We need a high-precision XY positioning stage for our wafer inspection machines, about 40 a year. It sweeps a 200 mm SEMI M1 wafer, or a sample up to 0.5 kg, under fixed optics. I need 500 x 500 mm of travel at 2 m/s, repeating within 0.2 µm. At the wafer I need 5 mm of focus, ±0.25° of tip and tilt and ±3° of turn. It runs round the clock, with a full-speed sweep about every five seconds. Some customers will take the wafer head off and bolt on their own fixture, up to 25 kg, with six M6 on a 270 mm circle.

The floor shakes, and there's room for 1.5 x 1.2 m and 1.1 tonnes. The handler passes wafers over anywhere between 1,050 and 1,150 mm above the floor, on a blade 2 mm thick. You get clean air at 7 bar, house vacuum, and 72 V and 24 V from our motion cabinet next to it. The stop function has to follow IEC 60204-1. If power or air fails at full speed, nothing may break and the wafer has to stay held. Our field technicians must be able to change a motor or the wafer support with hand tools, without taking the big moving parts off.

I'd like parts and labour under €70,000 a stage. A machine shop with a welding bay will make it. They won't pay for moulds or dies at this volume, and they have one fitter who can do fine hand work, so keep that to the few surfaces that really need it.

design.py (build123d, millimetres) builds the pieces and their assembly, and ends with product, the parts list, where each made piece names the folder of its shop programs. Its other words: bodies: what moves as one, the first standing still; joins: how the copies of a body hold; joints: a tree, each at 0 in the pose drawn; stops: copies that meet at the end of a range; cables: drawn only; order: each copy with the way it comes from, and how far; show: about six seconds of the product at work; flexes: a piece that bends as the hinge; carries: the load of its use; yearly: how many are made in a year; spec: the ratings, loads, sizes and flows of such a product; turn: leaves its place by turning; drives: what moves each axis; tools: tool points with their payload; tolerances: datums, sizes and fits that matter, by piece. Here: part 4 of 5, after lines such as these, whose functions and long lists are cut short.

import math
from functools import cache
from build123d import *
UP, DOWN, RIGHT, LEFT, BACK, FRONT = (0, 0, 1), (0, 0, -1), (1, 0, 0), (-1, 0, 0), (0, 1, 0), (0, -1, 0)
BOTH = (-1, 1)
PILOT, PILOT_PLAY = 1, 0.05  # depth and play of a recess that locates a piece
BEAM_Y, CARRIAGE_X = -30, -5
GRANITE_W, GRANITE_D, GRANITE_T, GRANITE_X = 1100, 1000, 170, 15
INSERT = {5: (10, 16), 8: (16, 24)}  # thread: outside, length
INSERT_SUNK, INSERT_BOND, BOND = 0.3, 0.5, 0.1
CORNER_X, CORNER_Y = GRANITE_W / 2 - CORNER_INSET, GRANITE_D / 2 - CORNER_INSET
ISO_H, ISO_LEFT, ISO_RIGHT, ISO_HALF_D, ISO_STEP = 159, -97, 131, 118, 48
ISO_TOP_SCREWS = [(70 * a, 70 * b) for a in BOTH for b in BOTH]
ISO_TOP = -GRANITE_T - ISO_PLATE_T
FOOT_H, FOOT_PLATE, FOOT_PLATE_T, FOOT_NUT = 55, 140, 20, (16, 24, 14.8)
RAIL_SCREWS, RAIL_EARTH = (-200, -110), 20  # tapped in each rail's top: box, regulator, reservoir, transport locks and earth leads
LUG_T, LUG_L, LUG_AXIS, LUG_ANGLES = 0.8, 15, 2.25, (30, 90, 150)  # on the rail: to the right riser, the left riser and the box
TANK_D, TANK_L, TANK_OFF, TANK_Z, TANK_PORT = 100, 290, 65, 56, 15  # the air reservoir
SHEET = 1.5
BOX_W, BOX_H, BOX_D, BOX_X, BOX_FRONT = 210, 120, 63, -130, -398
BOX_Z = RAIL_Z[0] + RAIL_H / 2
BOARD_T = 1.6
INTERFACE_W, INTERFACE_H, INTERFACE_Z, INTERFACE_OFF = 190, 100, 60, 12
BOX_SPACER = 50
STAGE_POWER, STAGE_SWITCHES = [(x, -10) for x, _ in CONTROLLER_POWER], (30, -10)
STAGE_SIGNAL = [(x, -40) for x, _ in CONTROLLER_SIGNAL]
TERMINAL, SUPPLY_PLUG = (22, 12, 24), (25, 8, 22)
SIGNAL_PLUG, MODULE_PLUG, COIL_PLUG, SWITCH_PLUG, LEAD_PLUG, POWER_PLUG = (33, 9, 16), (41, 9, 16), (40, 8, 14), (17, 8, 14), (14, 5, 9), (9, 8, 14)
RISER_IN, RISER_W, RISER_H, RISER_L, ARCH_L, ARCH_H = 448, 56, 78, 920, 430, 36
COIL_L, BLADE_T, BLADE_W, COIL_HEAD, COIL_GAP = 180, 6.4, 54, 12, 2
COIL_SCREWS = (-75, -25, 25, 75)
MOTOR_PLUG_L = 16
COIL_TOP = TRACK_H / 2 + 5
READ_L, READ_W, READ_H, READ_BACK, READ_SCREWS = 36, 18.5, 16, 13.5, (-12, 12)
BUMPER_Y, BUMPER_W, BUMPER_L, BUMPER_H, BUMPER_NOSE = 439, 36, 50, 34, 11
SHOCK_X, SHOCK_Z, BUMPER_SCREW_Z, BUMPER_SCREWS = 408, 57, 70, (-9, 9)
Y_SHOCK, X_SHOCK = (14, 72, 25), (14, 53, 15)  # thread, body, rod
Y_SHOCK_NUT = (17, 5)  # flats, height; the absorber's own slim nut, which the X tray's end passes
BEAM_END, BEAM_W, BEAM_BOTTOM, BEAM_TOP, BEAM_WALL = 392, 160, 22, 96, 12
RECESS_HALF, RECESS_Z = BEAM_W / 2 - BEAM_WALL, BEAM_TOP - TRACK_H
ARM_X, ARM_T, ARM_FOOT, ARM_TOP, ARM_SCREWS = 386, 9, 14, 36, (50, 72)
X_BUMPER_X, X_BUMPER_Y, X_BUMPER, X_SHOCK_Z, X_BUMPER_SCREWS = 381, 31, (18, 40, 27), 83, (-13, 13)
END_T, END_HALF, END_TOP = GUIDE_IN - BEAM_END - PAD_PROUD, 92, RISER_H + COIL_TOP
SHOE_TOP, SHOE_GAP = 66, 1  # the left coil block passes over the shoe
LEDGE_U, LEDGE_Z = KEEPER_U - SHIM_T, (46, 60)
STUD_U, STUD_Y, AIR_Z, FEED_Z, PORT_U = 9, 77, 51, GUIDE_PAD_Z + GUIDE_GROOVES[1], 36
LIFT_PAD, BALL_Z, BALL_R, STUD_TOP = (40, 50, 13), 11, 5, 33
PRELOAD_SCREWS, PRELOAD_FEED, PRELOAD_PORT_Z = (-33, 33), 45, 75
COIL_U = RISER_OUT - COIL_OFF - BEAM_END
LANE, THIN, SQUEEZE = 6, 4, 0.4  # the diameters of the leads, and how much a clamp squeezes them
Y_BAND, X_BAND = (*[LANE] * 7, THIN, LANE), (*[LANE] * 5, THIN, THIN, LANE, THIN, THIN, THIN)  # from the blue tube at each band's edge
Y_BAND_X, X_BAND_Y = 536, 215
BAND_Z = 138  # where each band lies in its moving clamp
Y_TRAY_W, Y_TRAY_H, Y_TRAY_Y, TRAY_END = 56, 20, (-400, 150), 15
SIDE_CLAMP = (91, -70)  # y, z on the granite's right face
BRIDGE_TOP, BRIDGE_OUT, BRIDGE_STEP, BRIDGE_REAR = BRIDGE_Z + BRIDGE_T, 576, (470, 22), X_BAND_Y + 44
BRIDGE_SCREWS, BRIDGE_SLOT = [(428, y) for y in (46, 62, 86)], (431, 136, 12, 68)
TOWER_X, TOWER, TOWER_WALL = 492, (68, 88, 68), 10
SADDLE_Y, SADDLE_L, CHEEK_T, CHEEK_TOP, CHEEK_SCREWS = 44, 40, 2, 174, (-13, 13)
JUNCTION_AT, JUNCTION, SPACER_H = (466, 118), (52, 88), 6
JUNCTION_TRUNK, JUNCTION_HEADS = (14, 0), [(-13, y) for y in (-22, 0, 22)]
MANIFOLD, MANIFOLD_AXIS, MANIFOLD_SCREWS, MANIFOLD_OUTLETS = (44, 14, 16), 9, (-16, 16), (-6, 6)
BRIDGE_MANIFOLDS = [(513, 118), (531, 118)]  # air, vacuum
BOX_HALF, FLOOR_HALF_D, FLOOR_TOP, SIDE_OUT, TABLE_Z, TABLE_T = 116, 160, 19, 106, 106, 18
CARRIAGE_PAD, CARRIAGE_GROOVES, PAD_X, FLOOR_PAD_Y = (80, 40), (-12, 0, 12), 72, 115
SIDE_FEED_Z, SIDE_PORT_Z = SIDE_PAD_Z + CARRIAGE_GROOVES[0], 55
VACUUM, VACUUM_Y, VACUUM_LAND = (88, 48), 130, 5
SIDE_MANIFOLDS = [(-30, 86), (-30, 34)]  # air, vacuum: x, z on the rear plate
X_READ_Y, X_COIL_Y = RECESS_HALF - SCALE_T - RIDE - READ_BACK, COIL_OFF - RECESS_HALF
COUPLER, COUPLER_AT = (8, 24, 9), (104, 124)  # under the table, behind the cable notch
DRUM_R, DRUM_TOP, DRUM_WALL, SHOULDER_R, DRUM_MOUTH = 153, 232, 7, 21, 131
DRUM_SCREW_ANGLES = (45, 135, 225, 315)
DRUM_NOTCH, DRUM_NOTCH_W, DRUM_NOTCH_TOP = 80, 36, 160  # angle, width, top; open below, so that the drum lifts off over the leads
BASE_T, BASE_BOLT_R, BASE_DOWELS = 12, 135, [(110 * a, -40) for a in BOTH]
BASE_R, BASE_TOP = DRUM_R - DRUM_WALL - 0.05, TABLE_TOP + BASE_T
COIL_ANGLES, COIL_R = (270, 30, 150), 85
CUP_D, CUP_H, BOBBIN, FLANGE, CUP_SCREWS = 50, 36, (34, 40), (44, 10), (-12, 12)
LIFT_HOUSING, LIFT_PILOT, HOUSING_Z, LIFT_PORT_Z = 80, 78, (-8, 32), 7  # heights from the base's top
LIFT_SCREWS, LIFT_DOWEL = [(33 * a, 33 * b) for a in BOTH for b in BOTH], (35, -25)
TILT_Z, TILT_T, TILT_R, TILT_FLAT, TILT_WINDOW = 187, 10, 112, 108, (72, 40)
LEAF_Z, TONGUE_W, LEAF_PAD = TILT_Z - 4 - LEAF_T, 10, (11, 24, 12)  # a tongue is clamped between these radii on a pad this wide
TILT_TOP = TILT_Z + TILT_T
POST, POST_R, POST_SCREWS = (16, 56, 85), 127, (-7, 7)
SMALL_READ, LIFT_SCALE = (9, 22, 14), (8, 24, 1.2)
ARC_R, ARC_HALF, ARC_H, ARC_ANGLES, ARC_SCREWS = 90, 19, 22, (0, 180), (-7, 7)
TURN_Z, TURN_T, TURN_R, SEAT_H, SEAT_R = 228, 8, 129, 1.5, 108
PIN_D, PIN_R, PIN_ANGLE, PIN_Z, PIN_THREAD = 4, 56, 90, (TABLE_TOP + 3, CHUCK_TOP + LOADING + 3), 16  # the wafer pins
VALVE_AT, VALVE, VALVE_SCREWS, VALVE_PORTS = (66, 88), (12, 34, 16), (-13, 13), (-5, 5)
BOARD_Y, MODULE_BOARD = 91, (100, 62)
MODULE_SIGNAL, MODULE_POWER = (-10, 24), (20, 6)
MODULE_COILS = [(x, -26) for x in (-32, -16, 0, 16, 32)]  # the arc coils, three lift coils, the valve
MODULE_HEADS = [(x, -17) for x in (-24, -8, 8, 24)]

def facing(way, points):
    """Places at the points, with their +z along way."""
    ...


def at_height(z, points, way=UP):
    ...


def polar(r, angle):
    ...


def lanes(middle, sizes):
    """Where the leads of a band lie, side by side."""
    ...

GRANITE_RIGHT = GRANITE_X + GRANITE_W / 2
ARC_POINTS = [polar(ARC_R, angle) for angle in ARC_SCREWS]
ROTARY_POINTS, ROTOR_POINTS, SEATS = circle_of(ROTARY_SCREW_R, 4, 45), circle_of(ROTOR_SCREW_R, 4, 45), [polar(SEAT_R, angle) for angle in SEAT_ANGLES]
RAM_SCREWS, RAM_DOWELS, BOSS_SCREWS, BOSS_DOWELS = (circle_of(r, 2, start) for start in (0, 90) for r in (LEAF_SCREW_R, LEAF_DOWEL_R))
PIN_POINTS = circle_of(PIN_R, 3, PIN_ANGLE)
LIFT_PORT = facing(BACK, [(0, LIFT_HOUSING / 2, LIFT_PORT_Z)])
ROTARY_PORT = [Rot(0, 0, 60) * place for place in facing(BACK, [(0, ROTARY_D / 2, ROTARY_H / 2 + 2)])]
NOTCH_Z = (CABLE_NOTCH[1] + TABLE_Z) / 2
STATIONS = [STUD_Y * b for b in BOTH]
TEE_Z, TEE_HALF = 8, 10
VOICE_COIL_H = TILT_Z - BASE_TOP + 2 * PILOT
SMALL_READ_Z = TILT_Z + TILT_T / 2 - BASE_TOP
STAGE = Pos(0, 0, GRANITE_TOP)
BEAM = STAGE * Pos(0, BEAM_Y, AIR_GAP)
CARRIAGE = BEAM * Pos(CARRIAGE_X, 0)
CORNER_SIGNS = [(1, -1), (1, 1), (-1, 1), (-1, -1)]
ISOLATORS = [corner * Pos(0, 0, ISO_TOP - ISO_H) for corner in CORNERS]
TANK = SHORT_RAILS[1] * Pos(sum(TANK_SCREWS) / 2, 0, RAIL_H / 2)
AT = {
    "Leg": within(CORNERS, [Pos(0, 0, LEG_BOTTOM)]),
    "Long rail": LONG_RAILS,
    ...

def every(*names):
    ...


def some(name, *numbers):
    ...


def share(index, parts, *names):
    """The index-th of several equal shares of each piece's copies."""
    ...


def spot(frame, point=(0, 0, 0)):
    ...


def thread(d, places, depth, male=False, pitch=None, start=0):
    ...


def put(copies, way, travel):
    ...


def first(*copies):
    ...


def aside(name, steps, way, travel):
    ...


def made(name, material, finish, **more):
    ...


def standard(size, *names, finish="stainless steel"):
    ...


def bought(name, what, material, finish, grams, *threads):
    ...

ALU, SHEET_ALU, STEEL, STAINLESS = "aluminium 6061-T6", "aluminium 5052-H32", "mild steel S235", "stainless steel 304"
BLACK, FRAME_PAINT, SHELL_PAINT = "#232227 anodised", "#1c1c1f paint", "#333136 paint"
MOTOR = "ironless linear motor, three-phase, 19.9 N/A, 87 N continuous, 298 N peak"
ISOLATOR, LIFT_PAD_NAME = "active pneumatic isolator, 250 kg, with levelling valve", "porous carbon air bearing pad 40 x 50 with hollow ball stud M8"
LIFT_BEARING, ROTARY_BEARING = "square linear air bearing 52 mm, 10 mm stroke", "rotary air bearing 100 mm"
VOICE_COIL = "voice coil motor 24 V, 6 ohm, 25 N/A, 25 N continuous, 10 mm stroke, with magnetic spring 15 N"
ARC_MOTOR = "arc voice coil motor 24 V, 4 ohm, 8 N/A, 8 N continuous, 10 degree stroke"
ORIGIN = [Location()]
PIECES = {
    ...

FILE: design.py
    **bought("Small insert", "threaded insert for granite M5, 10 x 16", STAINLESS, "stainless steel", 7, thread(5, ORIGIN, INSERT[5][1] + INSERT_SUNK, start=INSERT_SUNK)),
    **{key: value for name in ("Leg", "Long rail", "Short rail", "Head plate") for key, value in made(name, STEEL, FRAME_PAINT).items()},
    **made("Foot plate", STEEL, FRAME_PAINT, threads=thread(16, ORIGIN, FOOT_PLATE_T)),
    **bought("Levelling foot", "levelling foot M16, pad 100", STEEL, "zinc steel", 1000, thread(16, [Pos(0, 0, 90)], 60, male=True)),
    **bought("Isolator base", ISOLATOR, ALU, BLACK, 2500),
    **bought("Isolator", ISOLATOR, STAINLESS, "stainless steel", 14000, thread(8, at_height(ISO_H, ISO_TOP_SCREWS), 18)),
    **made("Isolator plate", ALU, BLACK),
    **made("Stop bracket", ALU, BLACK),
    **made("Stop pad", "rubber NBR", "#b9c06a rubber"),
    **bought("Regulator", "air filter regulator G1/4, 0.01 micron, 550 kPa, with shut-off valve, gauge, two vacuum couplings with check valves, "
             "air-piloted vacuum vent, and three 24 V pressure and vacuum switches", "aluminium A380", "light grey paint", 900),
    **bought("Air reservoir", "air reservoir 2 l, 16 bar, with feet and inlet check valve", STAINLESS, "stainless steel", 1700),
    **made("Lock bracket", STEEL, "#c0281e paint"),
    **made("Box panel", SHEET_ALU, "#c9cbcc paint"),
    **made("Box cover", SHEET_ALU, "#c9cbcc paint"),
    **made("Box gland", "rubber NBR", "black rubber"),
    **bought("Earth lug", "toothed ring terminal M5, 2.5 mm2", "copper", "nickel", 1.5),
    **{key: value for name in ("Interface board", "Junction board", "Module board") for key, value in made(name, "FR4", "green").items()},
    **bought("Terminal plug", "plug-in terminal block with coding keys, 4 ways, 5.08 mm, 16 A", "PA6-GF30 V0", "#2f9e63 plastic", 9),  # each motor has its own code
    **bought("Supply plug", "keyed plug-in terminal block, 6 ways, 3.81 mm, 8 A", "PA6-GF30 V0", "#2f9e63 plastic", 7),
    **bought("Switch plug", "keyed plug-in terminal block, 4 ways, 3.81 mm, 8 A", "PA6-GF30 V0", "#2f9e63 plastic", 4),
    **bought("Coil plug", "keyed plug-in terminal block, 10 ways, 3.81 mm, 8 A", "PA6-GF30 V0", "#2f9e63 plastic", 9),
    **bought("Module plug", "keyed and latched box header with plug, 2 x 13 ways, 2.54 mm", "PBT-GF30 V0", "#b8babd plastic", 8),
    **bought("Motor plug", "keyed and latched motor socket with plug, 4 ways, 16 A", "PA6-GF30 V0", "black plastic", 5),
    **bought("Angled plug", "keyed and latched motor socket with angled plug, 4 ways, 16 A", "PA6-GF30 V0", "black plastic", 8),
    **bought("Head coupler", "keyed in-line plug and socket, 8 ways, with self-adhesive foot", "PA6-GF30 V0", "black plastic", 3),
    **bought("Signal plug", "keyed and latched box header with plug, 2 x 10 ways, 2.54 mm", "PBT-GF30 V0", "#b8babd plastic", 6),
    **bought("Head plug", "keyed header with plug, 8 ways, 1.25 mm", "PA6-GF30 V0", "#d9d9d4 plastic", 1),
    **bought("Power plug", "keyed header with plug, 2 ways, 3.81 mm, 8 A", "PA6-GF30 V0", "white plastic", 2),
    **bought("Box spacer", "hexagon spacer M3 x 50, male and female", "brass C360", "nickel", 10, thread(3, ORIGIN, 6, male=True), thread(3, [Pos(0, 0, BOX_SPACER)], 8)),
    **bought("Board spacer", "hexagon spacer M3 x 6, male and female", "brass C360", "nickel", 1.3, thread(3, ORIGIN, 6, male=True), thread(3, [Pos(0, 0, SPACER_H)], 5)),
    **made("Guide rail", ALU, BLACK),
    **made("Riser", STEEL, "nickel"),
    **bought("Y magnet track", MOTOR + ": magnet track 840", STEEL, "nickel", 8900),
    **bought("X magnet track", MOTOR + ": magnet track 690", STEEL, "nickel", 7300),
    **bought("Motor coil", MOTOR + ": coil unit", "copper", "black plastic", 600, thread(4, at_height(0, [(x, 0) for x in COIL_SCREWS]), 9.5)),
    **bought("Scale", "absolute steel tape scale 8 x 540, self-adhesive", STAINLESS, "#a89f86 paint", 7),
    **bought("Limit magnet", "limit magnet 10 x 4, self-adhesive", "ferrite", "black plastic", 0.2),
    **bought("Read head", "absolute optical encoder read head, 1 nm, BiSS-C, 5 V, with two limit sensors", ALU, "aluminium", 18),
    **made("Bumper block", ALU, BLACK, threads=thread(Y_SHOCK[0], facing(BACK, [(SHOCK_X - RISER_IN, BUMPER_W / 2, SHOCK_Z)]), BUMPER_W, pitch=1)),
    **made("X bumper block", ALU, "aluminium", threads=thread(X_SHOCK[0], facing(RIGHT, [(X_BUMPER[0] / 2, 0, X_SHOCK_Z - RECESS_Z)]), X_BUMPER[0], pitch=1)),
    **bought("Y shock absorber", "hydraulic emergency shock absorber M14 x 1, 15 mm stroke, 70 J", STEEL, "blackened steel", 75,
             thread(Y_SHOCK[0], ORIGIN, sum(Y_SHOCK[1:]), True, 1, Y_SHOCK[2])),
    **bought("Y shock nut", "shock absorber lock nut M14 x 1, 17 across flats", STAINLESS, "stainless steel", 4,
             thread(Y_SHOCK[0], [Pos(0, 0, Y_SHOCK_NUT[1])], Y_SHOCK_NUT[1], pitch=1)),
    **bought("X shock absorber", "hydraulic emergency shock absorber M14 x 1, 10 mm stroke, 50 J", STEEL, "nickel", 55,
             thread(X_SHOCK[0], ORIGIN, sum(X_SHOCK[1:]), True, 1, X_SHOCK[2])),
    **bought("Yaw buffer", "rubber buffer 8 x 7, 90 Shore A", "rubber NBR", "black rubber", 0.4),
    **made("Y tray", SHEET_ALU, "aluminium"),
    **made("X tray", SHEET_ALU, BLACK),
    **made("Band clamp", ALU, BLACK),
    **{key: value for name in ("Beam", "Shoe jaw", "Beam jaw", "Keeper", "Coil block", "Preload block", "Tray arm", "Bridge plate", "Tower", "Band saddle",
                               "Carriage floor", "Side plate", "Carriage table", "Coil bracket", "Coil bar", "Band bracket") for key, value in made(name, ALU, BLACK).items()},
    **{key: value for name in ("Coil mount", "Encoder post", "Gimbal ring", "Tilt plate", "Turn table") for key, value in made(name, ALU, "aluminium").items()},
    **{key: value for name in ("Shoe", "End block")
       for key, value in made(name, ALU, BLACK, threads=thread(8, at_height(BEAM_BOTTOM, [(STUD_U, y) for y in STATIONS], DOWN), 13.5)).items()},
    **made("Yaw flexure", "stainless spring steel 301", "stainless steel", flexible=True),
    **made("Jaw plate", STAINLESS, "stainless steel"),
    **made("Keeper shim", STAINLESS, "stainless steel"),
    **made("Module base", ALU, BLACK, threads=thread(PIN_D, at_height(BASE_TOP, PIN_POINTS), BASE_T)),
    **made("Wafer pin", STAINLESS, "stainless steel", threads=thread(PIN_D, facing(DOWN, [(0, 0, 0)]), PIN_THREAD, male=True)),
    **made("Striker", STAINLESS, "stainless steel"),
    **made("Tower roof", SHEET_ALU, BLACK),
    **made("Band cheek", SHEET_ALU, BLACK),
    **made("Carriage shell", "PA12", SHELL_PAINT),
    **made("Drum", ALU, SHELL_PAINT),
    **made("Gimbal leaf", "stainless spring steel 301", "stainless steel", flexible=True),
    **made("Chuck", ALU, "#f1f1f0 anodised"),
    **bought("Chuck face", "porous sintered aluminium disc 194 x 3 with three pin slots", ALU, "#f6f6f4 plastic", 160),
    **bought("Wafer valve", "miniature latching 3/2 vacuum solenoid valve 24 V 1 W, 4 mm push-in", ALU, "light grey plastic", 20),
    **bought("Guide pad", "porous carbon air bearing pad 56 x 19 x 4", "graphite", "#151515 plastic", 7),
    **bought("Floor pad", "porous carbon air bearing pad 80 x 40 x 4", "graphite", "#151515 plastic", 22),
    **bought("Side pad", "porous carbon air bearing pad 80 x 40 x 4", "graphite", "#151515 plastic", 22),
    **bought("Lift pad", LIFT_PAD_NAME, ALU, BLACK, 60),
    **bought("Ball stud", LIFT_PAD_NAME, STAINLESS, "stainless steel", 9, thread(8, [Pos(0, 0, STUD_TOP)], STUD_TOP - BALL_Z - BALL_R, male=True)),
    **bought("Air tee", "push-in branch tee M5, 4 mm tube", "brass C360", "nickel", 6, thread(5, ORIGIN, 3.5, male=True)),
    **bought("Air elbow", "push-in elbow M5, 4 mm tube", "brass C360", "nickel", 4, thread(5, ORIGIN, 3.5, male=True)),
    **bought("Vacuum elbow", "push-in elbow M5, 4 mm tube", "brass C360", "nickel", 4, thread(5, ORIGIN, 3.5, male=True)),
    **bought("Blanking plug", "push-in blanking plug 6 mm", "POM", "black plastic", 0.6),
    **bought("Branch plug", "push-in blanking plug 4 mm", "POM", "black plastic", 0.3),
    **bought("Manifold", "push-in manifold, 6 mm through, two 4 mm branches", ALU, "aluminium", 24),
    **bought("Lift housing", LIFT_BEARING, ALU, BLACK, 360, thread(4, at_height(0, LIFT_SCREWS, DOWN), 11), thread(5, LIFT_PORT, 6)),
    **bought("Lift ram", LIFT_BEARING, ALU, "aluminium", 350, thread(3, at_height(LEAF_Z - BASE_TOP, RAM_SCREWS), 8)),
    **bought("Voice coil magnet", VOICE_COIL, STEEL, "nickel", 440, thread(4, at_height(0, [(0, y) for y in CUP_SCREWS], DOWN), 11)),
    **bought("Voice coil", VOICE_COIL, "copper", "copper", 90, thread(4, at_height(VOICE_COIL_H, [(0, y) for y in CUP_SCREWS]), 9)),
    **bought("Lift head", "miniature absolute optical encoder read head, BiSS-C, 5 V", ALU, "black plastic", 5, thread(3, at_height(0, [(x, 0) for x in POST_SCREWS], DOWN), 8)),
    **bought("Turn head", "miniature absolute optical encoder read head, BiSS-C, 5 V, on a pedestal", ALU, "black plastic", 18, thread(3, at_height(0, [(x, 0) for x in POST_SCREWS], DOWN), 8)),
    **bought("Lift scale", "glass encoder scale 8 x 24 x 1.2, self-adhesive", "glass", "gold", 0.6),
    **bought("Arc scale", "encoder arc scale R58, self-adhesive", STAINLESS, "gold", 0.3),
    **bought("Rotary stator", ROTARY_BEARING, ALU, BLACK, 340, thread(4, at_height(0, ROTARY_POINTS, DOWN), 9), thread(5, ROTARY_PORT, 6)),
    **bought("Rotary rotor", ROTARY_BEARING, ALU, "aluminium", 250, thread(4, at_height(TURN_Z + PILOT - TILT_TOP, ROTOR_POINTS), 7.5)),
    **bought("Arc magnet", ARC_MOTOR, STEEL, "nickel", 200, thread(4, at_height(0, ARC_POINTS, DOWN), 8)),
    **bought("Arc coil", ARC_MOTOR, "copper", "copper", 35, thread(4, at_height(TURN_Z - TILT_TOP, ARC_POINTS), 7.8)),
    **standard("ISO4762 M3x8", "Lock bar screw"),
    **standard("ISO4762 M3x12", "Striker screw", "Turn head screw"),
    **standard("ISO4762 M3x16", "Lift head screw"),
    **standard("ISO4762 M3x20", "Read head screw", "Manifold screw", "Valve screw"),
    **standard("ISO4762 M4x8", "Rotor screw"),
    **standard("ISO4762 M4x10", "Mount screw", "Y coil screw", "Arc coil screw", "Chuck screw"),
    **standard("ISO4762 M4x12", "Tower screw", "Voice coil screw", "Rotary screw", "Arc magnet screw"),
    **standard("ISO4762 M4x12", "Jaw screw", finish="blackened steel"),  # class 12.9: they hold the leaf by friction
    **standard("ISO4762 M4x16", "Lift screw", "Magnet screw", "Post screw"),
    **standard("ISO4762 M4x20", "Arm screw", "X coil screw", "Coil bar screw"),
    **standard("ISO4762 M4x30", "Y track screw", "X track screw"),
    **standard("ISO4762 M5x8", "Regulator screw", "Reservoir screw", "Box screw", "Earth screw"),
    **standard("ISO4762 M5x10", "Lock flange screw"),
    **standard("ISO4762 M5x12", "Keeper screw", "Bridge screw"),
    **standard("ISO4762 M5x16", "Tray clamp screw"),
    **standard("ISO4762 M5x20", "Floor screw", "Table screw", "Bracket screw", "Band bracket screw", "Carriage clamp screw"),
    **standard("ISO4762 M5x25", "Side clamp screw"),
    **standard("ISO4762 M5x30", "End screw"),
    **standard("ISO4762 M5x30", "X bumper screw", finish="zinc steel"),  # class 12.9: they take the emergency stop
    **standard("ISO4762 M5x40", "Bumper screw", finish="zinc steel"),  # class 12.9 likewise
    **standard("ISO4762 M5x40", "Saddle screw"),
    **standard("ISO4762 M5x50", "Guide screw"),
    **standard("ISO4762 M6x16", "Base bolt"),
    **standard("ISO4762 M6x30", "Flexure screw"),
    **standard("ISO4762 M6x35", "Shoe bolt"),
    **standard("ISO4762 M8x20", "Isolator screw"),
    **standard("ISO4762 M8x30", "Isolator bolt", "Stop screw"),
    **standard("ISO4762 M8x35", "End bolt"),
    **standard("ISO4762 M8x60", "Riser bolt"),
    **standard("ISO7380 M3x6", "Interface screw", "Cover screw", "Board screw", "Ram screw", "Ring screw", "Boss screw"),
    **standard("ISO7380 M4x8", "X tray screw", "Cheek screw"),
    **standard("ISO7380 M4x10", "Roof screw", "Shell screw", finish="blackened steel"),
    **standard("ISO7380 M5x12", "Y tray screw"),
    **standard("ISO10642 M4x16", "Drum screw"),
    **standard("ISO10642 M4x30", "Preload screw"),
    **standard("ISO4017 M5x40", "X lock screw"),  # threaded to the head
    **standard("ISO4026 M3x4", "Keeper plug"),
    **standard("ISO4026 M5x5", "End plug"),
    **standard("ISO4032 M4", "Pin nut"),
    **standard("ISO4032 M16", "Foot nut", finish="zinc steel"),
    **standard("ISO4035 M8", "Stud nut"),
    **standard("ISO4035 M14x1", "X shock nut"),
    **standard("ISO2338 3x6", "Leaf dowel"),
    **standard("ISO2338 4x8", "Jaw dowel"),
    **standard("ISO2338 4x12", "Track dowel", "End dowel", "Coil block dowel", "Floor dowel", "Table dowel", "Bracket dowel", "Housing dowel"),
    **standard("ISO2338 5x22", "Turn pin"),
    **standard("ISO2338 6x12", "Base dowel"),
    **standard("ISO2338 6x16", "Granite dowel"),
    **standard("STANDOFF M3x12", "Box standoff"),
    **standard("CLINCH M5", "Tray nut", "Earth nut"),
    **standard("ORING 5x1.5", "Keeper ring", "Floor ring", "Chuck ring", finish="black rubber"),
    **standard("ORING 6x1.5", "Preload ring", finish="black rubber"),
}

PAIRED = ("Jaw plate", "Jaw screw", "Jaw dowel", "End dowel", "Lift pad", "Ball stud", "Stud nut", "Preload block", "Preload ring", "Preload screw", "Vacuum elbow")
JUNCTION_PLUGS = some("Head plug", 1, 2, 3) + ["Signal plug-3"]
MODULE_PLUGS = some("Head plug", 4, 5, 6, 7) + every("Power plug") + ["Module plug-3", "Coil plug-3"]
FRONT_PLUGS = some("Terminal plug", 1, 2, 3) + ["Supply plug-1", "Signal plug-1", "Module plug-1", "Coil plug-1"]
REAR_PLUGS = some("Terminal plug", 4, 5, 6) + ["Switch plug-1", "Signal plug-2", "Module plug-2", "Coil plug-2"]
BODIES = {
    "frame": ["Granite-1"],
    "shoe": every("Shoe", "Shoe bolt", "Shoe jaw", "Yaw flexure", "Keeper", "Keeper shim", "Guide pad", "Keeper ring", "Keeper plug", "Keeper screw") + share(0, 2, *PAIRED)
    + share(0, 3, "Read head", "Read head screw") + ["Air tee-1", "Air elbow-1"],
    "beam": every("Beam", "X magnet track", "X track screw", "Beam jaw", "Flexure screw", "Yaw buffer", "Coil block", "End block", "End bolt", "End screw", "End plug",
                  "Coil mount", "Mount screw", "Y coil screw", "Motor plug", "X bumper block", "X bumper screw", "X shock absorber", "X shock nut", "Tray arm", "Arm screw",
                  "X tray", "X tray screw", "Tray nut", "Tray clamp screw", "Bridge plate", "Bridge screw", "Tower", "Tower screw", "Tower roof", "Roof screw",
                  "Band saddle", "Saddle screw", "Band cheek", "Cheek screw", "Junction board", "Coil block dowel", "Striker", "Striker screw")
    + share(1, 2, *PAIRED, "Limit magnet") + share(1, 3, "Read head", "Read head screw") + share(2, 3, "Track dowel", "Scale") + some("Motor coil", 1, 2)
    + share(0, 2, "Board spacer", "Board screw", "Manifold", "Manifold screw") + some("Band clamp", 2, 3) + JUNCTION_PLUGS + ["Air tee-2", "Air elbow-2"],
    "carriage": every("Carriage floor", "Floor pad", "Side plate", "Side pad", "Floor ring", "Floor dowel", "Floor screw", "Carriage table", "Table dowel", "Table screw",
                      "Coil bracket", "Bracket dowel", "Bracket screw", "X coil screw", "Coil bar", "Coil bar screw", "Angled plug", "Head coupler", "Blanking plug", "Branch plug", "Band bracket",
                      "Band bracket screw", "Carriage clamp screw", "Carriage shell", "Shell screw", "Module base", "Base dowel", "Base bolt", "Drum", "Drum screw",
                      "Module board", "Wafer valve", "Valve screw", "Wafer pin", "Pin nut", "Lift housing", "Housing dowel", "Lift screw", "Voice coil magnet",
                      "Magnet screw", "Encoder post", "Post screw", "Lift head", "Lift head screw")
    + share(2, 3, "Read head", "Read head screw", "Motor coil") + share(1, 2, "Board spacer", "Board screw", "Manifold", "Manifold screw") + MODULE_PLUGS
    + some("Air tee", 3, 4, 5, 6, 7) + some("Air elbow", 3, 4) + ["Band clamp-4"],
    "ram": every("Lift ram", "Ram screw") + share(0, 2, "Leaf dowel"),
    "gimbal": every("Gimbal leaf", "Gimbal ring", "Ring screw"),
    "platform": every("Tilt plate", "Boss screw", "Voice coil", "Voice coil screw", "Lift scale", "Rotary stator", "Rotary screw", "Arc magnet", "Arc magnet screw",
                      "Turn head", "Turn head screw") + share(1, 2, "Leaf dowel") + ["Air elbow-5"],
    "chuck": every("Rotary rotor", "Arc coil", "Arc coil screw", "Arc scale", "Turn table", "Turn pin", "Rotor screw", "Chuck ring", "Chuck", "Chuck face", "Chuck screw") + ["Air elbow-6"],
}


def joined(copies, others, how):
    """Each copy with its share of the others."""
    return [[copy, others[k * len(others) // len(copies)], how] for k, copy in enumerate(copies)]


RAIL_LEGS = {"Long rail": ((1, 4), (2, 3)), "Short rail": ((3, 4), (1, 2))}
JOINS = [  # welds are MIG fillets; glue is epoxy, contact adhesive on rubber, and their own backing on scales, limit magnets and the coupler
    *[[rail, f"Leg-{leg}", "weld"] for name, legs in RAIL_LEGS.items() for k, rail in enumerate(every(name)) for leg in legs[k // 2]],
    *joined(every("Head plate"), every("Leg"), "weld"), *joined(every("Foot plate"), every("Leg"), "weld"),
    *[["Granite-1", plate, "rests"] for plate in every("Isolator plate")],
    *joined(every("Large insert", "Small insert", "Granite dowel"), ["Granite-1"], "glue"),
    *joined(every("Stop pad"), every("Stop bracket"), "glue"), ["Box gland-1", "Box cover-1", "glue"],
    *joined(every("Box standoff", "Earth nut"), ["Box panel-1"], "press"), *joined(every("Tray nut"), ["X tray-1"], "press"),
    *joined(FRONT_PLUGS + REAR_PLUGS, ["Interface board-1"], "solder"), *joined(JUNCTION_PLUGS, ["Junction board-1"], "solder"),
    *joined(MODULE_PLUGS, ["Module board-1"], "solder"), *joined(every("Motor plug", "Angled plug"), every("Motor coil"), "glue"),
    ["Head coupler-1", "Carriage table-1", "glue"], *joined(every("Yaw buffer"), ["Beam-1"], "glue"),
    *joined(every("Blanking plug", "Branch plug"), some("Manifold", 3, 4, 4), "press"),
    *joined(every("Scale"), ["Riser-1", "Riser-2", "Beam-1"], "glue"), *joined(every("Limit magnet"), ["Riser-2", "Beam-1"], "glue"),
    *joined(every("Lift scale"), ["Tilt plate-1"], "glue"), ["Arc scale-1", "Turn table-1", "glue"], ["Chuck face-1", "Chuck-1", "glue"],
    *joined(every("Guide pad"), ["Shoe-1", "Keeper-1"], "glue"), *joined(every("Floor pad"), ["Carriage floor-1"], "glue"),
    *joined(every("Side pad"), every("Side plate"), "glue"),
    *joined(every("Track dowel"), ["Riser-1", "Riser-2", "Beam-1"], "press"), *joined(every("End dowel"), ["Shoe jaw-1", "Beam-1"], "press"),
    *joined(every("Floor dowel", "Table dowel"), ["Side plate-1"], "press"), *joined(every("Bracket dowel"), ["Coil bracket-1"], "press"),
    *joined(every("Jaw dowel"), ["Shoe jaw-1", "Beam jaw-1"], "press"), *joined(every("Leaf dowel"), ["Lift ram-1", "Tilt plate-1"], "press"),
    ["Housing dowel-1", "Module base-1", "press"], *joined(every("Coil block dowel"), ["Beam-1"], "press"),
    *joined(every("Base dowel"), ["Carriage table-1"], "press"), ["Turn pin-1", "Turn table-1", "press"],
]

# The carriage is closed round the beam, and the keeper round the rail, so that no pad slides on to its way and each gap is set in place
CARRIAGE_STEPS = [
    *aside("front half", [
        first("Side plate-1"), put(share(0, 2, "Side pad"), BACK, 15), put(every("Floor dowel"), DOWN, 15), put(every("Table dowel"), UP, 15),
        *aside("floor", [first("Carriage floor-1"), put(every("Floor pad"), DOWN, 10), put(every("Floor ring"), UP, 15)], DOWN, 15),
        put(share(0, 2, "Floor screw"), DOWN, 30)], FRONT, 250),
    *aside("rear side", [first("Side plate-2"), put(share(1, 2, "Side pad"), FRONT, 15)], BACK, 90), put(share(1, 2, "Floor screw"), DOWN, 30),
    *aside("table", [
        first("Coil bracket-1"), put(["Read head-3"], DOWN, 30), put(share(2, 3, "Read head screw"), DOWN, 30), put(every("Bracket dowel"), UP, 15),
        put(["Carriage table-1"], UP, 10), put(every("Bracket screw"), UP, 30), put(["Head coupler-1"], DOWN, 10)], UP, 50),
    put(every("Table screw", "Base dowel"), UP, 30),
    {"group": "X coil", "steps": [first("Motor coil-3"), put(["Coil bar-1"], UP, 10), put(every("X coil screw"), UP, 30), put(["Angled plug-1"], RIGHT, 10)]},
    {"put": ["@X coil"], "path": [[265, 0, 0], [0, 53, 0], [0, 0, 40]]},
    put(every("Coil bar screw"), FRONT, 130), put(["Air tee-5", "Air elbow-3"], FRONT, 15),
    *aside("air manifold", [first("Manifold-3"), put(["Blanking plug-1"], LEFT, 10)], BACK, 70),
    *aside("vacuum manifold", [first("Manifold-4"), put(["Blanking plug-2"], LEFT, 10), put(["Branch plug-1"], BACK, 10)], BACK, 70),
    put(some("Air tee", 3, 4), BACK, 70), put(share(1, 2, "Manifold screw"), BACK, 30), put(["Air tee-6", "Air elbow-4"], UP, 15),
    put(["Band bracket-1"], BACK, 10), put(every("Band bracket screw"), BACK, 30), put(["Band clamp-4"], UP, 10), put(every("Carriage clamp screw"), UP, 30),
]


def end_steps(k):
    """What shoe (0) and end block (1) both carry."""
    front, rear = ((1, 0), (0, 1))[k]
    return [
        put([f"Air tee-{k + 1}", f"Air elbow-{k + 1}"], UP, 45),
        *aside(f"preload {k + 1}", [first(f"Preload block-{k + 1}"), put([f"Preload ring-{k + 1}"], UP, 5)], DOWN, 10), put(share(k, 2, "Preload screw"), DOWN, 35),
        *[step for n, way in ((2 * k + front, FRONT), (2 * k + rear, BACK)) for step in (
            *aside(f"lift pad {n + 1}", [first(f"Lift pad-{n + 1}", f"Ball stud-{n + 1}"), put([f"Stud nut-{n + 1}"], UP, 20)], DOWN, 25),
            put([f"Striker-{n + 1}"], way, 15), put(share(n, 4, "Striker screw"), way, 20))],
    ]


GANTRY_STEPS = [
    first("Beam-1"), put(some("Track dowel", 5, 6), UP, 40), put(["X magnet track-1"], UP, 35), put(every("X track screw"), UP, 40),
    put(["Scale-3"], FRONT, 5), put(some("Limit magnet", 3, 4), FRONT, 5), put(every("Yaw buffer", "Coil block dowel"), LEFT, 10),
    *CARRIAGE_STEPS,
    *[step for k, way in enumerate((RIGHT, LEFT)) for step in aside(f"X bumper {k + 1}", [
        first(f"X bumper block-{k + 1}"), put([f"X shock absorber-{k + 1}"], way, 45), put([f"X shock nut-{k + 1}"], way, 35)], UP, 35)],
    put(every("X bumper screw"), UP, 40),
    *aside("flexure", [first("Yaw flexure-1"), *aside("shoe jaw", [first("Shoe jaw-1"), put(["Jaw dowel-1"], FRONT, 10)], BACK, 10),
                       *aside("beam jaw", [first("Beam jaw-1"), put(["Jaw dowel-2"], BACK, 10)], FRONT, 10), put(["Jaw plate-1"], FRONT, 60), put(["Jaw plate-2"], BACK, 60),
                       put(share(0, 2, "Jaw screw"), FRONT, 60), put(share(1, 2, "Jaw screw"), BACK, 60)], LEFT, 45),
    put(every("Flexure screw"), LEFT, 60),
    put(some("End dowel", 1, 2), LEFT, 15), *aside("shoe", [first("Shoe-1"), put(some("Guide pad", 1, 2), LEFT, 25)], LEFT, 15), put(every("Shoe bolt"), LEFT, 60),
    put(["Vacuum elbow-1"], UP, 35), put(["Coil block-1"], LEFT, 50), put(share(0, 2, "End screw"), LEFT, 65), *end_steps(0),
    put(some("End dowel", 3, 4), RIGHT, 15), put(["End block-1"], RIGHT, 25), put(every("End bolt", "End plug") + share(1, 2, "End screw") + ["Vacuum elbow-2"], RIGHT, 65),
    *end_steps(1),
    put(every("Tray arm"), BACK, 30), put(every("Arm screw"), BACK, 30),
    *aside("X tray", [first("X tray-1"), put(every("Tray nut"), DOWN, 10), put(["Band clamp-3"], UP, 25), put(every("Tray clamp screw"), UP, 25)], BACK, 100),
    put(every("X tray screw"), UP, 25),
]

BRIDGE_STEPS = [
    first("Bridge plate-1"), put(["Tower-1", "Band saddle-1"] + share(0, 2, "Manifold", "Board spacer"), UP, 15), put(every("Tower screw"), DOWN, 20),
    put(["Band clamp-2", "Tower roof-1"], UP, 10), put(every("Saddle screw", "Roof screw") + share(0, 2, "Manifold screw"), UP, 50),
    put(["Band cheek-1"], LEFT, 85), put(every("Cheek screw"), LEFT, 15),
    *aside("junction", [first("Junction board-1"), put(JUNCTION_PLUGS, UP, 10)], UP, 10), put(share(0, 2, "Board screw"), UP, 15),
]

PLATFORM_STEPS = [
    first("Tilt plate-1"), put(every("Lift scale") + ["Turn head-1"], UP, 25), put(["Rotary stator-1", "Rotary rotor-1"], UP, 10),
    *[put([f"Arc magnet-{k}", f"Arc coil-{k}"], UP, 10) for k in (1, 2)], put(["Air elbow-5"], (*polar(1, 150), 0), 15),
    put(every("Rotary screw", "Arc magnet screw", "Turn head screw") + share(1, 2, "Leaf dowel"), DOWN, 20),
    *aside("lift", [
        first("Lift housing-1", "Lift ram-1"), put(share(0, 2, "Leaf dowel"), UP, 10), put(["Air tee-7"], BACK, 15),
        *aside("gimbal", [first("Gimbal ring-1"), put(["Gimbal leaf-1"], UP, 5), put(every("Ring screw"), UP, 10)], UP, 15), put(every("Ram screw"), UP, 10)], DOWN, 15),
    put(every("Boss screw"), DOWN, 70),
]

MODULE_STEPS = [
    first("Module base-1"), *[put([f"Voice coil magnet-{k}", f"Voice coil-{k}"], UP, 10) for k in (1, 2, 3)], put(every("Magnet screw"), DOWN, 25),
    *[step for k in (1, 2, 3) for step in aside(f"pin {k}", [first(f"Wafer pin-{k}"), put([f"Pin nut-{k}"], DOWN, 15)], UP, 15)],
    put(share(1, 2, "Board spacer") + ["Wafer valve-1", "Housing dowel-1"], UP, 15), put(every("Valve screw"), UP, 25),
    *aside("module board", [first("Module board-1"), put(MODULE_PLUGS, UP, 10)], UP, 10), put(share(1, 2, "Board screw"), UP, 15),
    *aside("platform", PLATFORM_STEPS, UP, 120), put(every("Lift screw"), DOWN, 25), put(every("Voice coil screw"), UP, 20),
    *[step for k, angle in enumerate(COIL_ANGLES) for out in [(*polar(1, angle), 0)] for step in (
        {"group": f"post {k + 1}", "steps": [first(f"Encoder post-{k + 1}"), put([f"Lift head-{k + 1}"], [-v for v in out], 20), put(share(k, 3, "Lift head screw"), out, 25)]},
        {"put": [f"@post {k + 1}"], "path": [[0, 0, 2 * PILOT], [45 * v for v in out]]})],
    put(every("Post screw"), DOWN, 25),
]

OUTWARD = (FRONT, RIGHT, RIGHT, BACK, BACK, LEFT, LEFT, FRONT)
ORDER = [
    first(*every("Leg")),
    *[put(share(k, 2, name), way, 100) for name, ways in (("Long rail", (FRONT, BACK)), ("Short rail", (LEFT, RIGHT))) for k, way in enumerate(ways)],
    put(every("Head plate"), UP, 10), put(every("Foot plate"), DOWN, 10),
    *[step for k in range(1, 5) for step in aside(f"foot {k}", [first(f"Levelling foot-{k}"), put([f"Foot nut-{k}"], UP, 55)], DOWN, 40)],
    *[put([f"Isolator base-{k}", f"Isolator-{k}"], UP, 10) for k in range(1, 5)],
    put(every("Isolator bolt"), UP, 35), put(every("Isolator plate"), UP, 10), put(every("Isolator screw"), UP, 30),
    *aside("panel", [first("Box panel-1"), put(every("Box standoff"), FRONT, 15), put(["Earth nut-1"], DOWN, 10)], UP, 10), put(["Regulator-1"], UP, 10),
    put(every("Regulator screw"), UP, 15), {"put": every("Box screw"), "path": [[0, 0, 15], [0, 70, 0]]},
    {"put": ["Air reservoir-1"], "path": [[0, 0, 10], [150, 0, 0]]}, {"put": every("Lock bracket"), "path": [[0, 0, 10], [0, 120, 0]]},
    {"put": every("Reservoir screw"), "path": [[0, 0, 15], [-60, 0, 0]]}, {"put": every("Lock flange screw"), "path": [[0, 0, 35], [0, 80, 0]]}, put(every("X lock screw"), UP, 45),
    *aside("interface", [first("Interface board-1"), put(FRONT_PLUGS, FRONT, 10), put(REAR_PLUGS, BACK, 10)], BACK, 80),
    put(every("Box spacer", "Interface screw"), BACK, 60), put(["Box cover-1"], BACK, 70), put(every("Cover screw", "Box gland"), BACK, 10),
    *[put([f"Earth lug-{k}"], UP, 10) for k in range(1, 5)], put(some("Earth screw", 1, 2), UP, 15),
    *aside("granite", [first("Granite-1"), put(some("Large insert", *range(1, 9)) + some("Small insert", *range(1, 9)) + every("Granite dowel"), UP, 30),
                       put(some("Large insert", 9, 10, 11), FRONT, 30), put(some("Large insert", 12, 13, 14), BACK, 30), put(some("Small insert", 9, 10), RIGHT, 30)], UP, 20),
    *[step for k, way in enumerate(OUTWARD) for step in aside(f"stop {k + 1}", [first(f"Stop bracket-{k + 1}"), put([f"Stop pad-{k + 1}"], [-v for v in way], 10)], way, 40)],
    put(every("Stop screw"), UP, 40),
    put(every("Guide rail", "Y tray"), UP, 10), put(every("Guide screw", "Y tray screw"), UP, 60),
    {"group": "gantry", "steps": GANTRY_STEPS}, {"put": ["@gantry"], "path": [[0.5, 0, 0.5], [0, 0, 60]]},  # slung by the beam; the carriage hangs on its lips
    *aside("keeper", [first("Keeper-1"), put(some("Guide pad", 3, 4) + ["Keeper shim-1"], RIGHT, 10), put(every("Keeper ring"), RIGHT, 10), put(every("Keeper plug"), UP, 10)], LEFT, 15),
    put(every("Keeper screw"), LEFT, 20),
    *[step for k in (1, 2) for step in aside(f"riser {k}", [first(f"Riser-{k}"), put([f"Earth lug-{k + 4}"], DOWN, 40), put([f"Earth screw-{k + 2}"], DOWN, 45),
                                                             put([f"Scale-{k}"], (RIGHT, LEFT)[k - 1], 5)], UP, 100)],
    put(some("Limit magnet", 1, 2), LEFT, 5), put(every("Riser bolt") + some("Track dowel", 1, 2, 3, 4), UP, 100),
    put(some("Read head", 1, 2), UP, 45), put(some("Read head screw", 1, 2, 3, 4), UP, 45),  # set to their scales while they lie open
    put(every("Y magnet track"), UP, 15), put(every("Y track screw"), UP, 40),
    *[step for k in (1, 2) for step in aside(f"coil {k}", [first(f"Motor coil-{k}"), put([f"Motor plug-{k}"], BACK, 10), put([f"Coil mount-{k}"], UP, 10),
                                                            put(share(k - 1, 2, "Y coil screw"), UP, 20)], FRONT, 510)],
    put(every("Mount screw"), UP, 20), *aside("bridge", BRIDGE_STEPS, UP, 15), put(every("Bridge screw"), UP, 20),
    put(["Band clamp-1"], RIGHT, 10), put(every("Side clamp screw"), RIGHT, 30),
    *[step for k, (way, inward) in enumerate(((BACK, RIGHT), (FRONT, RIGHT), (FRONT, LEFT), (BACK, LEFT))) for step in (
        *aside(f"Y bumper {k + 1}", [first(f"Bumper block-{k + 1}"), put([f"Y shock absorber-{k + 1}"], [-v for v in way], 40),
                                     put([f"Y shock nut-{k + 1}"], [-v for v in way], 70)], inward, 30),
        put(share(k, 4, "Bumper screw"), inward, 65))],
    *aside("module", MODULE_STEPS, UP, 20), put(every("Base bolt", "Lock bar screw"), UP, 25),
    *aside("turn table", [first("Turn table-1"), put(["Arc scale-1", "Turn pin-1", "Air elbow-6"], DOWN, 15)], UP, 30),
    put(every("Rotor screw", "Arc coil screw", "Chuck ring"), UP, 20), put(["Drum-1"], UP, 120),
    *[put([f"Drum screw-{k + 1}"], (*polar(1, angle), 0), 20) for k, angle in enumerate(DRUM_SCREW_ANGLES)],
    *aside("chuck", [first("Chuck-1"), put(["Chuck face-1"], UP, 10)], UP, 10), put(every("Chuck screw"), UP, 20), put(["Carriage shell-1"], UP, 250),
    put(share(0, 2, "Shell screw"), LEFT, 15), put(share(1, 2, "Shell screw"), RIGHT, 15),
]

# Cables and tubes. The white bands are leads side by side, led by a blue air tube

BODY_FRAME = {"frame": STAGE, "shoe": BEAM, "beam": BEAM}
WHITE, BLUE, GREY, DARK, GREEN = "#f2f2ee plastic", "#2f6fd6 plastic", "#9a9c9e plastic", "black rubber", "#7fae2e plastic"


def cable(d, finish, *runs):
    """Each run is a body and the corners of the way fixed to it; between runs the cable hangs free.
    A corner is rounded by its fourth number, or by five diameters; where a leg is too short for that, its two bends share it."""
    points = []
    for body, way in runs:
        corners = [Vector(spot(BODY_FRAME.get(body, CARRIAGE), corner[:3])) for corner in way]
        legs = [b - a for a, b in zip(corners, corners[1:])]
        backs = [0, *[(corner[3] if len(corner) > 3 else 5 * d) * math.tan(math.radians(before.get_angle(after)) / 2)
                      for corner, before, after in zip(way[1:], legs, legs[1:])], 0]
        shares = [leg.length / max(a + b, leg.length) for leg, a, b in zip(legs, backs, backs[1:])]
        stations = [(corners[0], legs[0])]
        for k, (before, after) in enumerate(zip(legs, legs[1:]), 1):
            back = backs[k] * min(shares[k - 1], shares[k])
            stations += [(corners[k] - before.normalized() * back, before), (corners[k] + after.normalized() * back, after)]
        for at, heading in stations + [(corners[-1], legs[-1])]:
            if not points or (at - Vector(points[-1][1])).length > 0.5:
                points.append([body, [round(v, 2) for v in at], [round(v, 3) for v in heading.normalized()]])
    return {"d": d, "finish": finish, "through": points}


def loop_end(middle, z, radius, rise):
    """(along, z, radius) of the corner and the end of the first 45 degrees of a rolling loop."""
    return [(middle - radius * math.tan(math.pi / 8), z, radius), (middle - radius * math.sqrt(0.5), z + rise * radius * (1 - math.sqrt(0.5)), radius)]


Y_LANES, X_LANES = lanes(Y_BAND_X, Y_BAND), lanes(X_BAND_Y, X_BAND)
LANE_Z, TRAY_Z, TOWER_Z = BAND_Z + LANE / 2, ARM_TOP + SHEET + LANE / 2, BRIDGE_TOP + TOWER[2] - LANE / 2
Y_LOOP, X_LOOP, Y_LOOP_R, X_LOOP_R = -180, -170, 82, (LANE_Z - TRAY_Z) / 2  # middles and radii of the rolling loops
UNDER_Z, DROP_X, LEAD_Z = ISO_TOP - 20, 388, RISER_H + COIL_TOP - COIL_HEAD / 2
END_X, HEAD_X, END_PORT_Z, ENTRY_Z = BEAM_END + PORT_U, RISER_IN - 8, LEDGE_Z[1] + TEE_Z, DRUM_NOTCH_TOP - 8
REGULATOR_X, REGULATOR_Y, REGULATOR_Z = GRANITE_X - CORNER_X - 65, sum(RAIL_SCREWS) / 2, BOX_Z - 22


def from_box(point, height):
    """The start of a lead, at a plug on the interface board's rear."""
    x, z = BOX_X + point[0], BOX_Z + INTERFACE_Z + point[1]
    return [(x, BOX_FRONT + INTERFACE_OFF + BOARD_T + height, z)]


def from_regulator(dx):
    return [(REGULATOR_X + dx, REGULATOR_Y + y, REGULATOR_Z + z) for y, z in ((45, 14), (90, 14), (140, 60))]


def y_band(k, start, *on_beam):
    """Lane k from under the granite, up its right face, along the tray, round the loop and through the saddle."""
    x, side, floor = Y_LANES[k], GRANITE_RIGHT + LANE / 2, SHEET + LANE / 2
    y, top = SIDE_CLAMP[0] + Y_BAND_X - x, floor + 2 * Y_LOOP_R
    fixed = [*start, (start[-1][0], y, start[-1][2]), (200, y, UNDER_Z), (side, y, UNDER_Z), (side, y, Y_TRAY_H + 28), (x, y - 62, Y_TRAY_H + 28), (x, y - 120, floor)]
    fixed += [(x, *corner) for corner in loop_end(Y_LOOP, floor, Y_LOOP_R, 1)]
    moving = [(x, *corner) for corner in loop_end(Y_LOOP - BEAM_Y, top, Y_LOOP_R, -1)[::-1]]
    return ("frame", fixed), ("beam", [*moving, (x, -95, top, 200), (x, 0, LANE_Z, 150), (x, SADDLE_Y + 28, LANE_Z, 3 * LANE), *on_beam])


def over_tower(k, x):
    """Into lane k of the X band: under the tower's roof, down, and along the tray."""
    y = X_LANES[k]
    return [(x, y, TOWER_Z, 3 * LANE), (DROP_X, y, TOWER_Z), (DROP_X, y, TRAY_Z)]


def climbing(y_lane, x_lane):
    return [(Y_LANES[y_lane], 122, TOWER_Z), *over_tower(x_lane, Y_LANES[y_lane])]


def to_manifold(k):
    x, y = BRIDGE_MANIFOLDS[k]
    return [(x, y - MANIFOLD[0] / 2 - 8, BRIDGE_AXIS, 3 * LANE), (x, y - MANIFOLD[0] / 2, BRIDGE_AXIS)]


def from_manifold(k):
    """On from a manifold of the bridge, round the tower's corner into lane k of the X band."""
    (x, y), out = BRIDGE_MANIFOLDS[k], 572 + 7 * k
    return [(x, y + MANIFOLD[0] / 2, BRIDGE_AXIS), (x, y + MANIFOLD[0] / 2 + 19, BRIDGE_AXIS, 3 * LANE), (out, y + MANIFOLD[0] / 2 + 19, 140 - 7 * k, 3 * LANE),
            (out, X_LANES[k], 166, 3 * LANE), *over_tower(k, 535)]


def from_branch(k, outlet, z):
    x, y = BRIDGE_MANIFOLDS[k]
    return [(x, y + MANIFOLD_OUTLETS[outlet], BRIDGE_BRANCH), (x, y + MANIFOLD_OUTLETS[outlet], z)]


def to_loop(k):
    return [(x, X_LANES[k], z, r) for x, z, r in loop_end(X_LOOP, TRAY_Z, X_LOOP_R, 1)]


def on_carriage(k, turn, *corners):
    y = X_LANES[k]
    return "carriage", [*[(x, y, z, r) for x, z, r in loop_end(X_LOOP - CARRIAGE_X, LANE_Z, X_LOOP_R, -1)[::-1]], (turn, y, LANE_Z), *corners]


def to_shoe(k, x, y, z):
    turn = -378 - 5 * (k - 7)
    return [(-310, X_LANES[k], TRAY_Z), (turn, X_LANES[k], z), (turn, 165, z), (-x, 130, z), (-x, y, z)]


def through_slot(y, top, x, end, z):
    return [(BRIDGE_SLOT[0], y, top), (BRIDGE_SLOT[0], y, z), *[(x, y - 32, z)] * (y - 32 > end + 4), (x, end, z)]


def on_board(point, height):
    return point[0], BOARD_Y + point[1], BASE_TOP + SPACER_H + BOARD_T + height


def on_valve(port):
    return VALVE_AT[0], VALVE_AT[1] + VALVE_PORTS[port], BASE_TOP + VALVE[2] + 4


def into_drum(k, dz=0):
    return [(*polar(r, DRUM_NOTCH - 4 + 8 * k), ENTRY_Z + dz) for r in (DRUM_R + 16, DRUM_R - 18)]


def round_side(x, z):
    """From the rear plate through both corner notches to the front one."""
    return [(x, FITTING_Y + 8, z), (x, FITTING_Y + 8, NOTCH_Z), (x, -FITTING_Y - 8, NOTCH_Z), (x, -FITTING_Y - 8, z)]


def lift_lead(k):
    plug, side = on_board(MODULE_COILS[(2, 3, 1)[k]], POWER_PLUG[2]), (1, 1, -1)[k]
    end, near = (polar(COIL_R - FLANGE[0] / 2 - gap, COIL_ANGLES[k]) for gap in (0, 4))
    way = [(44, 48, 166), (44, -48, 166), (24, -48, 172)] if k == 0 else [(side * 34, 50, 174), (side * 39, 36, 176)]
    return ("carriage", [plug, (*plug[:2], way[0][2]), *way]), ("platform", [(*near, TILT_Z - 5), (*end, TILT_Z - 5)])


def lift_head_lead(k):
    plug, head = on_board(MODULE_HEADS[(2, 3, 0)[k]], LEAD_PLUG[2]), polar(POST_R - 13, COIL_ANGLES[k])
    side = polar(POST_R - 13, COIL_ANGLES[k] + (-20, 20, -20)[k])
    way = [(-44, 48, 163), (-44, -60, 163)] if k == 0 else [(0.6 * head[0], 74, 163)]
    return "carriage", [plug, (*plug[:2], 163), *way, (*side, 163), (*head, 163), (*head, BASE_TOP + SMALL_READ_Z - SMALL_READ[1] / 2)]


def arc_lead(a):
    plug, end = on_board(MODULE_COILS[0], POWER_PLUG[2]), [polar(ARC_R, 90 - a * angle) for angle in (62, 90 - ARC_HALF + 5)]
    return (("carriage", [plug, (*plug[:2], 170), (9 * a, 80, 172), (9 * a, 80, 180)]), ("platform", [(9 * a, 80, 190), (9 * a, 82, 208), (30 * a, 82, 210)]),
            ("chuck", [(*p, TURN_Z - 4) for p in end]))


def isolator_loops(frame, reach):
    """Valve lead and sensor lead, from the plug block."""
    ways = ([(128, -92, 34), (reach + 10, -84, 18, 40), (reach - 10, -136, -6, 40), (100, -132, 12), (85, -90, 14)],
            [(128, -78, 26), (reach + 20, -72, -8, 45), (reach + 10, -76, -104, 45), (ISO_RIGHT + 4, -70, -100, 45), (ISO_RIGHT + 4, -20, 20), (95, -20, 24)])
    return [cable(5, GREY, ("frame", [(*spot(STAGE.inverse() * frame, corner[:3]), *corner[3:]) for corner in way])) for way in ways]


def to_isolator(k):
    (a, b), start = CORNER_SIGNS[k], (REGULATOR_X, REGULATOR_Y + 45, REGULATOR_Z - 14 + 7 * k)
    valve = [spot(STAGE.inverse() * ISOLATORS[k], corner) for corner in ((116, -40, 24), (116, -70, 24))]
    inner, x = spot(STAGE.inverse() * ISOLATORS[k], (116, 165, 24)), valve[0][0]
    return cable(4, BLUE, ("frame", [start, (REGULATOR_X, -60, start[2]), (REGULATOR_X + 20, -10 + 6 * k, inner[2]), (x - 30 * (a < 0 < b), 40 * b + 6 * k, inner[2]), inner, *valve]))


def earth_lead(start, end, *between):
    """From the barrel of one lug to the barrel of another."""
    a, b = ([spot(STAGE.inverse() * AT["Earth lug"][k], (x, 0, LUG_AXIS)) for x in (LUG_L, LUG_L + run)] for k, run in (start, end))
    return cable(3.5, GREEN, ("frame", [*a, *between, *b[::-1]]))


MANIFOLD_Y, BRANCH_Y, FITTING_Y = SIDE_OUT + MANIFOLD_AXIS, SIDE_OUT + MANIFOLD[2] + 4, SIDE_OUT + TEE_Z
(AIR_X, AIR_AT), (VACUUM_X, VACUUM_AT) = SIDE_MANIFOLDS
BRIDGE_AXIS, BRIDGE_BRANCH, JUNCTION_TOP = BRIDGE_TOP + MANIFOLD_AXIS, BRIDGE_TOP + MANIFOLD[2] + 4, BRIDGE_TOP + SPACER_H + BOARD_T
HEAD_PLUGS = [(JUNCTION_AT[0] + x, JUNCTION_AT[1] + y, JUNCTION_TOP + LEAD_PLUG[2]) for x, y in JUNCTION_HEADS]
TRUNK_X, VACUUM_Z, X_PLUG, Y_PLUG = JUNCTION_AT[0] + JUNCTION_TRUNK[0], FLOOR_TOP + TEE_Z, (COIL_L + COIL_HEAD) / 2, COIL_L / 2 + MOTOR_PLUG_L
OUTLET, LIFT_TEE = (REGULATOR_X, REGULATOR_Y + 45), (LIFT_HOUSING / 2 + TEE_Z, BASE_TOP + LIFT_PORT_Z)
TANK_IN, TANK_OUT = (spot(STAGE.inverse() * TANK, ((TANK_L / 2 + TANK_PORT) * a, -TANK_OFF, TANK_Z)) for a in BOTH)

# Air. The regulator fills the reservoir through a check valve: its 2 l keep all bearings afloat for 3 s after the supply fails, and a stop takes 0.2 s.
#   Vacuum comes in two lines, each with its own check valve and switch: one preloads beam and carriage and is vented when the air fails, one holds the wafer.
# Electrics. The controller stands in its own cabinet with all amplifiers; its cables end at the interface board's front plugs. No plug fits another kind's socket.
#   72 V motor bus   three amplifiers, 4.4 A each, 15 A peak; 16 A terminals, 1.0 mm2 cores, a plug at each coil; the amplifiers limit the coils' heat
#     Y1 motor   Y band lane 8, X tray lane 7      Y2 motor   Y band lane 1      X motor   Y band lane 4, X band lane 2
#   24 V coil bus    four linear amplifiers with current loop and heat limit, 1 A each, 1.9 A peak, and the valve's pulse output
#     three voice coils, the two arc coils in series, the latching wafer valve   a pair each in Y band lane 5, X band lane 3, through the module board
#   24 V, 2 A        controller, through the interface board's fuse; it stays on in a stop
#     pressure and preload switches, in series   hold relay K1 in, whose contact lies in the stop chain      wafer switch   an input of the controller
#     brake relays K2 to K4   held in by the controller's RUN output; when it drops, they short the three motors' windings
#   Buffer           capacitors in the cabinet, storing more than the 2 kJ they have to give, keep 72 V and 24 V up for 0.5 s after a power cut
#   5 V, 1 A         converters on the junction and module boards; each read head has its own clock pair and data pair
#     Y1, Y2 and X read heads with their limit sensors   junction board; trunk in Y band lane 2
#     three lift heads and the turn head                 module board; Y band lane 6, X band lane 4
#   Earth            the cabinet's lead ends on the box's earth screw; 2.5 mm2 leads go on to the stand and both risers, a core of each motor lead to its coil
#   The bands' leads are chain cable for a rolling radius of 7.5 diameters; the X loop has 8.4, the Y loop 13.7. Each has a plug at both ends.
#   The stop button on the cabinet, the buffer's power-fail contact and K1 open the stop chain, category 1 of IEC 60204-1: the controller brakes, and 0.5 s later a safety timer
#   opens the amplifiers' safe torque off and drops RUN. Both Y amplifiers trip together at 0.1 degrees of yaw. There are no friction brakes and no fans.
#   The isolators have a controller of their own, whose cables end at their plug blocks.
CABLES = [
    cable(LANE, BLUE, ("frame", [(*OUTLET, REGULATOR_Z + 14), (REGULATOR_X, -70, REGULATOR_Z + 14), (REGULATOR_X, -70, -520),
                                 (TANK_IN[0], TANK_IN[1] - 40, -530), (TANK_IN[0], TANK_IN[1] - 40, TANK_IN[2]), TANK_IN])),
    cable(LANE, BLUE, *y_band(0, [TANK_OUT], *to_manifold(0))),
    cable(LANE, WHITE, *y_band(1, from_box(STAGE_POWER[1], TERMINAL[2]), (496, 122, 170), *through_slot(124, 170, BEAM_END + COIL_U, Y_PLUG, LEAD_Z))),
    cable(LANE, WHITE, *y_band(2, from_box(STAGE_SIGNAL[0], SIGNAL_PLUG[2]), (520, 108, 164), (TRUNK_X, JUNCTION_AT[1] - 4, 164),
                               (TRUNK_X, JUNCTION_AT[1] - 4, JUNCTION_TOP + SIGNAL_PLUG[2]))),
    cable(LANE, WHITE, *y_band(3, from_regulator(12), *to_manifold(1))),
    cable(LANE, WHITE, *y_band(4, from_box(STAGE_POWER[2], TERMINAL[2]), *climbing(4, 2), *to_loop(2)),
          on_carriage(2, 50, (50, X_LANES[2], 96), (50, 146, 96), (X_PLUG, 132, NOTCH_Z), (X_PLUG, X_COIL_Y + COIL_HEAD / 2, NOTCH_Z))),
    cable(LANE, WHITE, *y_band(5, from_box(STAGE_SIGNAL[2], COIL_PLUG[2]), *climbing(5, 3), *to_loop(3)),
          on_carriage(3, 44, *into_drum(0, 3), (MODULE_POWER[0] + 6, BOARD_Y + MODULE_POWER[1] + COIL_PLUG[1] / 2, ENTRY_Z + 2))),
    cable(LANE, WHITE, *y_band(6, from_box(STAGE_SIGNAL[1], MODULE_PLUG[2]), *climbing(6, 4), *to_loop(4)),
          on_carriage(4, 20, *into_drum(1, 3), (MODULE_SIGNAL[0] + 16, BOARD_Y + MODULE_SIGNAL[1] + MODULE_PLUG[1] / 2, ENTRY_Z + 2))),
    cable(THIN, WHITE, *y_band(7, from_regulator(-12), *climbing(7, 6), *to_loop(6)),
          on_carriage(6, 52, *into_drum(0, -3.5), (44, 112, 174), (*on_valve(1)[:2], 174), on_valve(1))),
    cable(LANE, WHITE, *y_band(8, from_box(STAGE_POWER[0], TERMINAL[2]), *climbing(8, 7), *to_shoe(7, BEAM_END + COIL_U, Y_PLUG, LEAD_Z))),
    cable(LANE, BLUE, ("beam", [*from_manifold(0), *to_loop(0)]),
          on_carriage(0, 32, (32, X_LANES[0], AIR_AT), (32, MANIFOLD_Y, AIR_AT), (AIR_X + MANIFOLD[0] / 2, MANIFOLD_Y, AIR_AT))),
    cable(LANE, WHITE, ("beam", [*from_manifold(1), *to_loop(1)]),
          on_carriage(1, 42, (42, X_LANES[1], 76), (42, 140, 76), (42, MANIFOLD_Y, VACUUM_AT), (VACUUM_X + MANIFOLD[0] / 2, MANIFOLD_Y, VACUUM_AT))),
    cable(THIN, WHITE, ("beam", [HEAD_PLUGS[2], (*HEAD_PLUGS[2][:2], 160), (566, 146, 160), *over_tower(5, 566), *to_loop(5)]),
          on_carriage(5, 58, (58, X_LANES[5], 86), (58, 156, 86), (COUPLER_AT[0], 150, NOTCH_Z), (COUPLER_AT[0], COUPLER_AT[1] + COUPLER[1] / 2, NOTCH_Z))),
    cable(THIN, WHITE, ("carriage", [(COUPLER_AT[0], COUPLER_AT[1] - COUPLER[1] / 2, NOTCH_Z), (COUPLER_AT[0], 60, NOTCH_Z), (COUPLER_AT[0], 52.5, 82), (READ_L / 2, 52.5, 82)])),
    cable(THIN, WHITE, ("beam", [HEAD_PLUGS[1], (*HEAD_PLUGS[1][:2], 154), (571, 138, 154), *over_tower(8, 571), *to_shoe(8, HEAD_X, READ_L / 2, END_PORT_Z)])),
    cable(THIN, WHITE, ("beam", [HEAD_PLUGS[0], (*HEAD_PLUGS[0][:2], 150), *through_slot(150, 150, HEAD_X, READ_L / 2, END_PORT_Z)])),
    cable(THIN, BLUE, ("beam", [*from_branch(0, 1, 150), (576, 134, 150), *over_tower(9, 576), *to_shoe(9, END_X, STUD_Y + TEE_HALF, END_PORT_Z)])),
    cable(THIN, BLUE, ("beam", [*from_branch(0, 0, 160), *through_slot(142, 160, END_X, STUD_Y + TEE_HALF, END_PORT_Z)])),
    cable(THIN, WHITE, ("beam", [*from_branch(1, 1, 149), (581, 128, 149), *over_tower(10, 581), *to_shoe(10, BEAM_END + STUD_U, PRELOAD_FEED + TEE_HALF, SHOE_TOP + TEE_Z)])),
    cable(THIN, WHITE, ("beam", [*from_branch(1, 0, 176), *through_slot(134, 176, BEAM_END + END_T + TEE_Z, PRELOAD_FEED + TEE_HALF, PRELOAD_PORT_Z)])),
    *[cable(THIN, BLUE, (body, [(END_X * a, STUD_Y - TEE_HALF, END_PORT_Z), ((END_X - 2) * a, 40, END_PORT_Z), ((END_X - 2) * a, -40, END_PORT_Z), (END_X * a, TEE_HALF - STUD_Y, END_PORT_Z)]))
      for a, body in zip(BOTH, ("shoe", "beam"))],
    *[cable(THIN, BLUE, ("carriage", way)) for way in (
        [(AIR_X - 6, BRANCH_Y, AIR_AT), (AIR_X - 6, 142, AIR_AT), (-102, 134, AIR_AT), (-102, FITTING_Y, SIDE_PORT_Z), (-PAD_X - TEE_HALF, FITTING_Y, SIDE_PORT_Z)],
        [(TEE_HALF - PAD_X, FITTING_Y, SIDE_PORT_Z), (PAD_X - TEE_HALF, FITTING_Y, SIDE_PORT_Z)],
        [(PAD_X + TEE_HALF, FITTING_Y, SIDE_PORT_Z), *round_side(110.5, SIDE_PORT_Z), (PAD_X + TEE_HALF, -FITTING_Y, SIDE_PORT_Z)],
        [(PAD_X - TEE_HALF, -FITTING_Y, SIDE_PORT_Z), (TEE_HALF - PAD_X, -FITTING_Y, SIDE_PORT_Z)],
        [(AIR_X + 6, BRANCH_Y, AIR_AT), (AIR_X + 6, 150, AIR_AT), (8, 184, AIR_AT), (18, 184, ENTRY_Z - 11), *into_drum(1, -11), (16, 110, 139), (34, 76, 139), (34, LIFT_TEE[0], 139),
         (TEE_HALF, *LIFT_TEE)])],
    *[cable(THIN, WHITE, ("carriage", way)) for way in (
        [(VACUUM_X - 6, BRANCH_Y, VACUUM_AT), (VACUUM_X - 6, 156, VACUUM_AT), (-66, 156, VACUUM_AT), (-66, VACUUM_Y, VACUUM_Z), (-TEE_HALF, VACUUM_Y, VACUUM_Z)],
        [(TEE_HALF, VACUUM_Y, VACUUM_Z), (80, VACUUM_Y, VACUUM_Z), *round_side(115, VACUUM_Z), (80, -VACUUM_Y, VACUUM_Z), (TEE_HALF, -VACUUM_Y, VACUUM_Z)])],
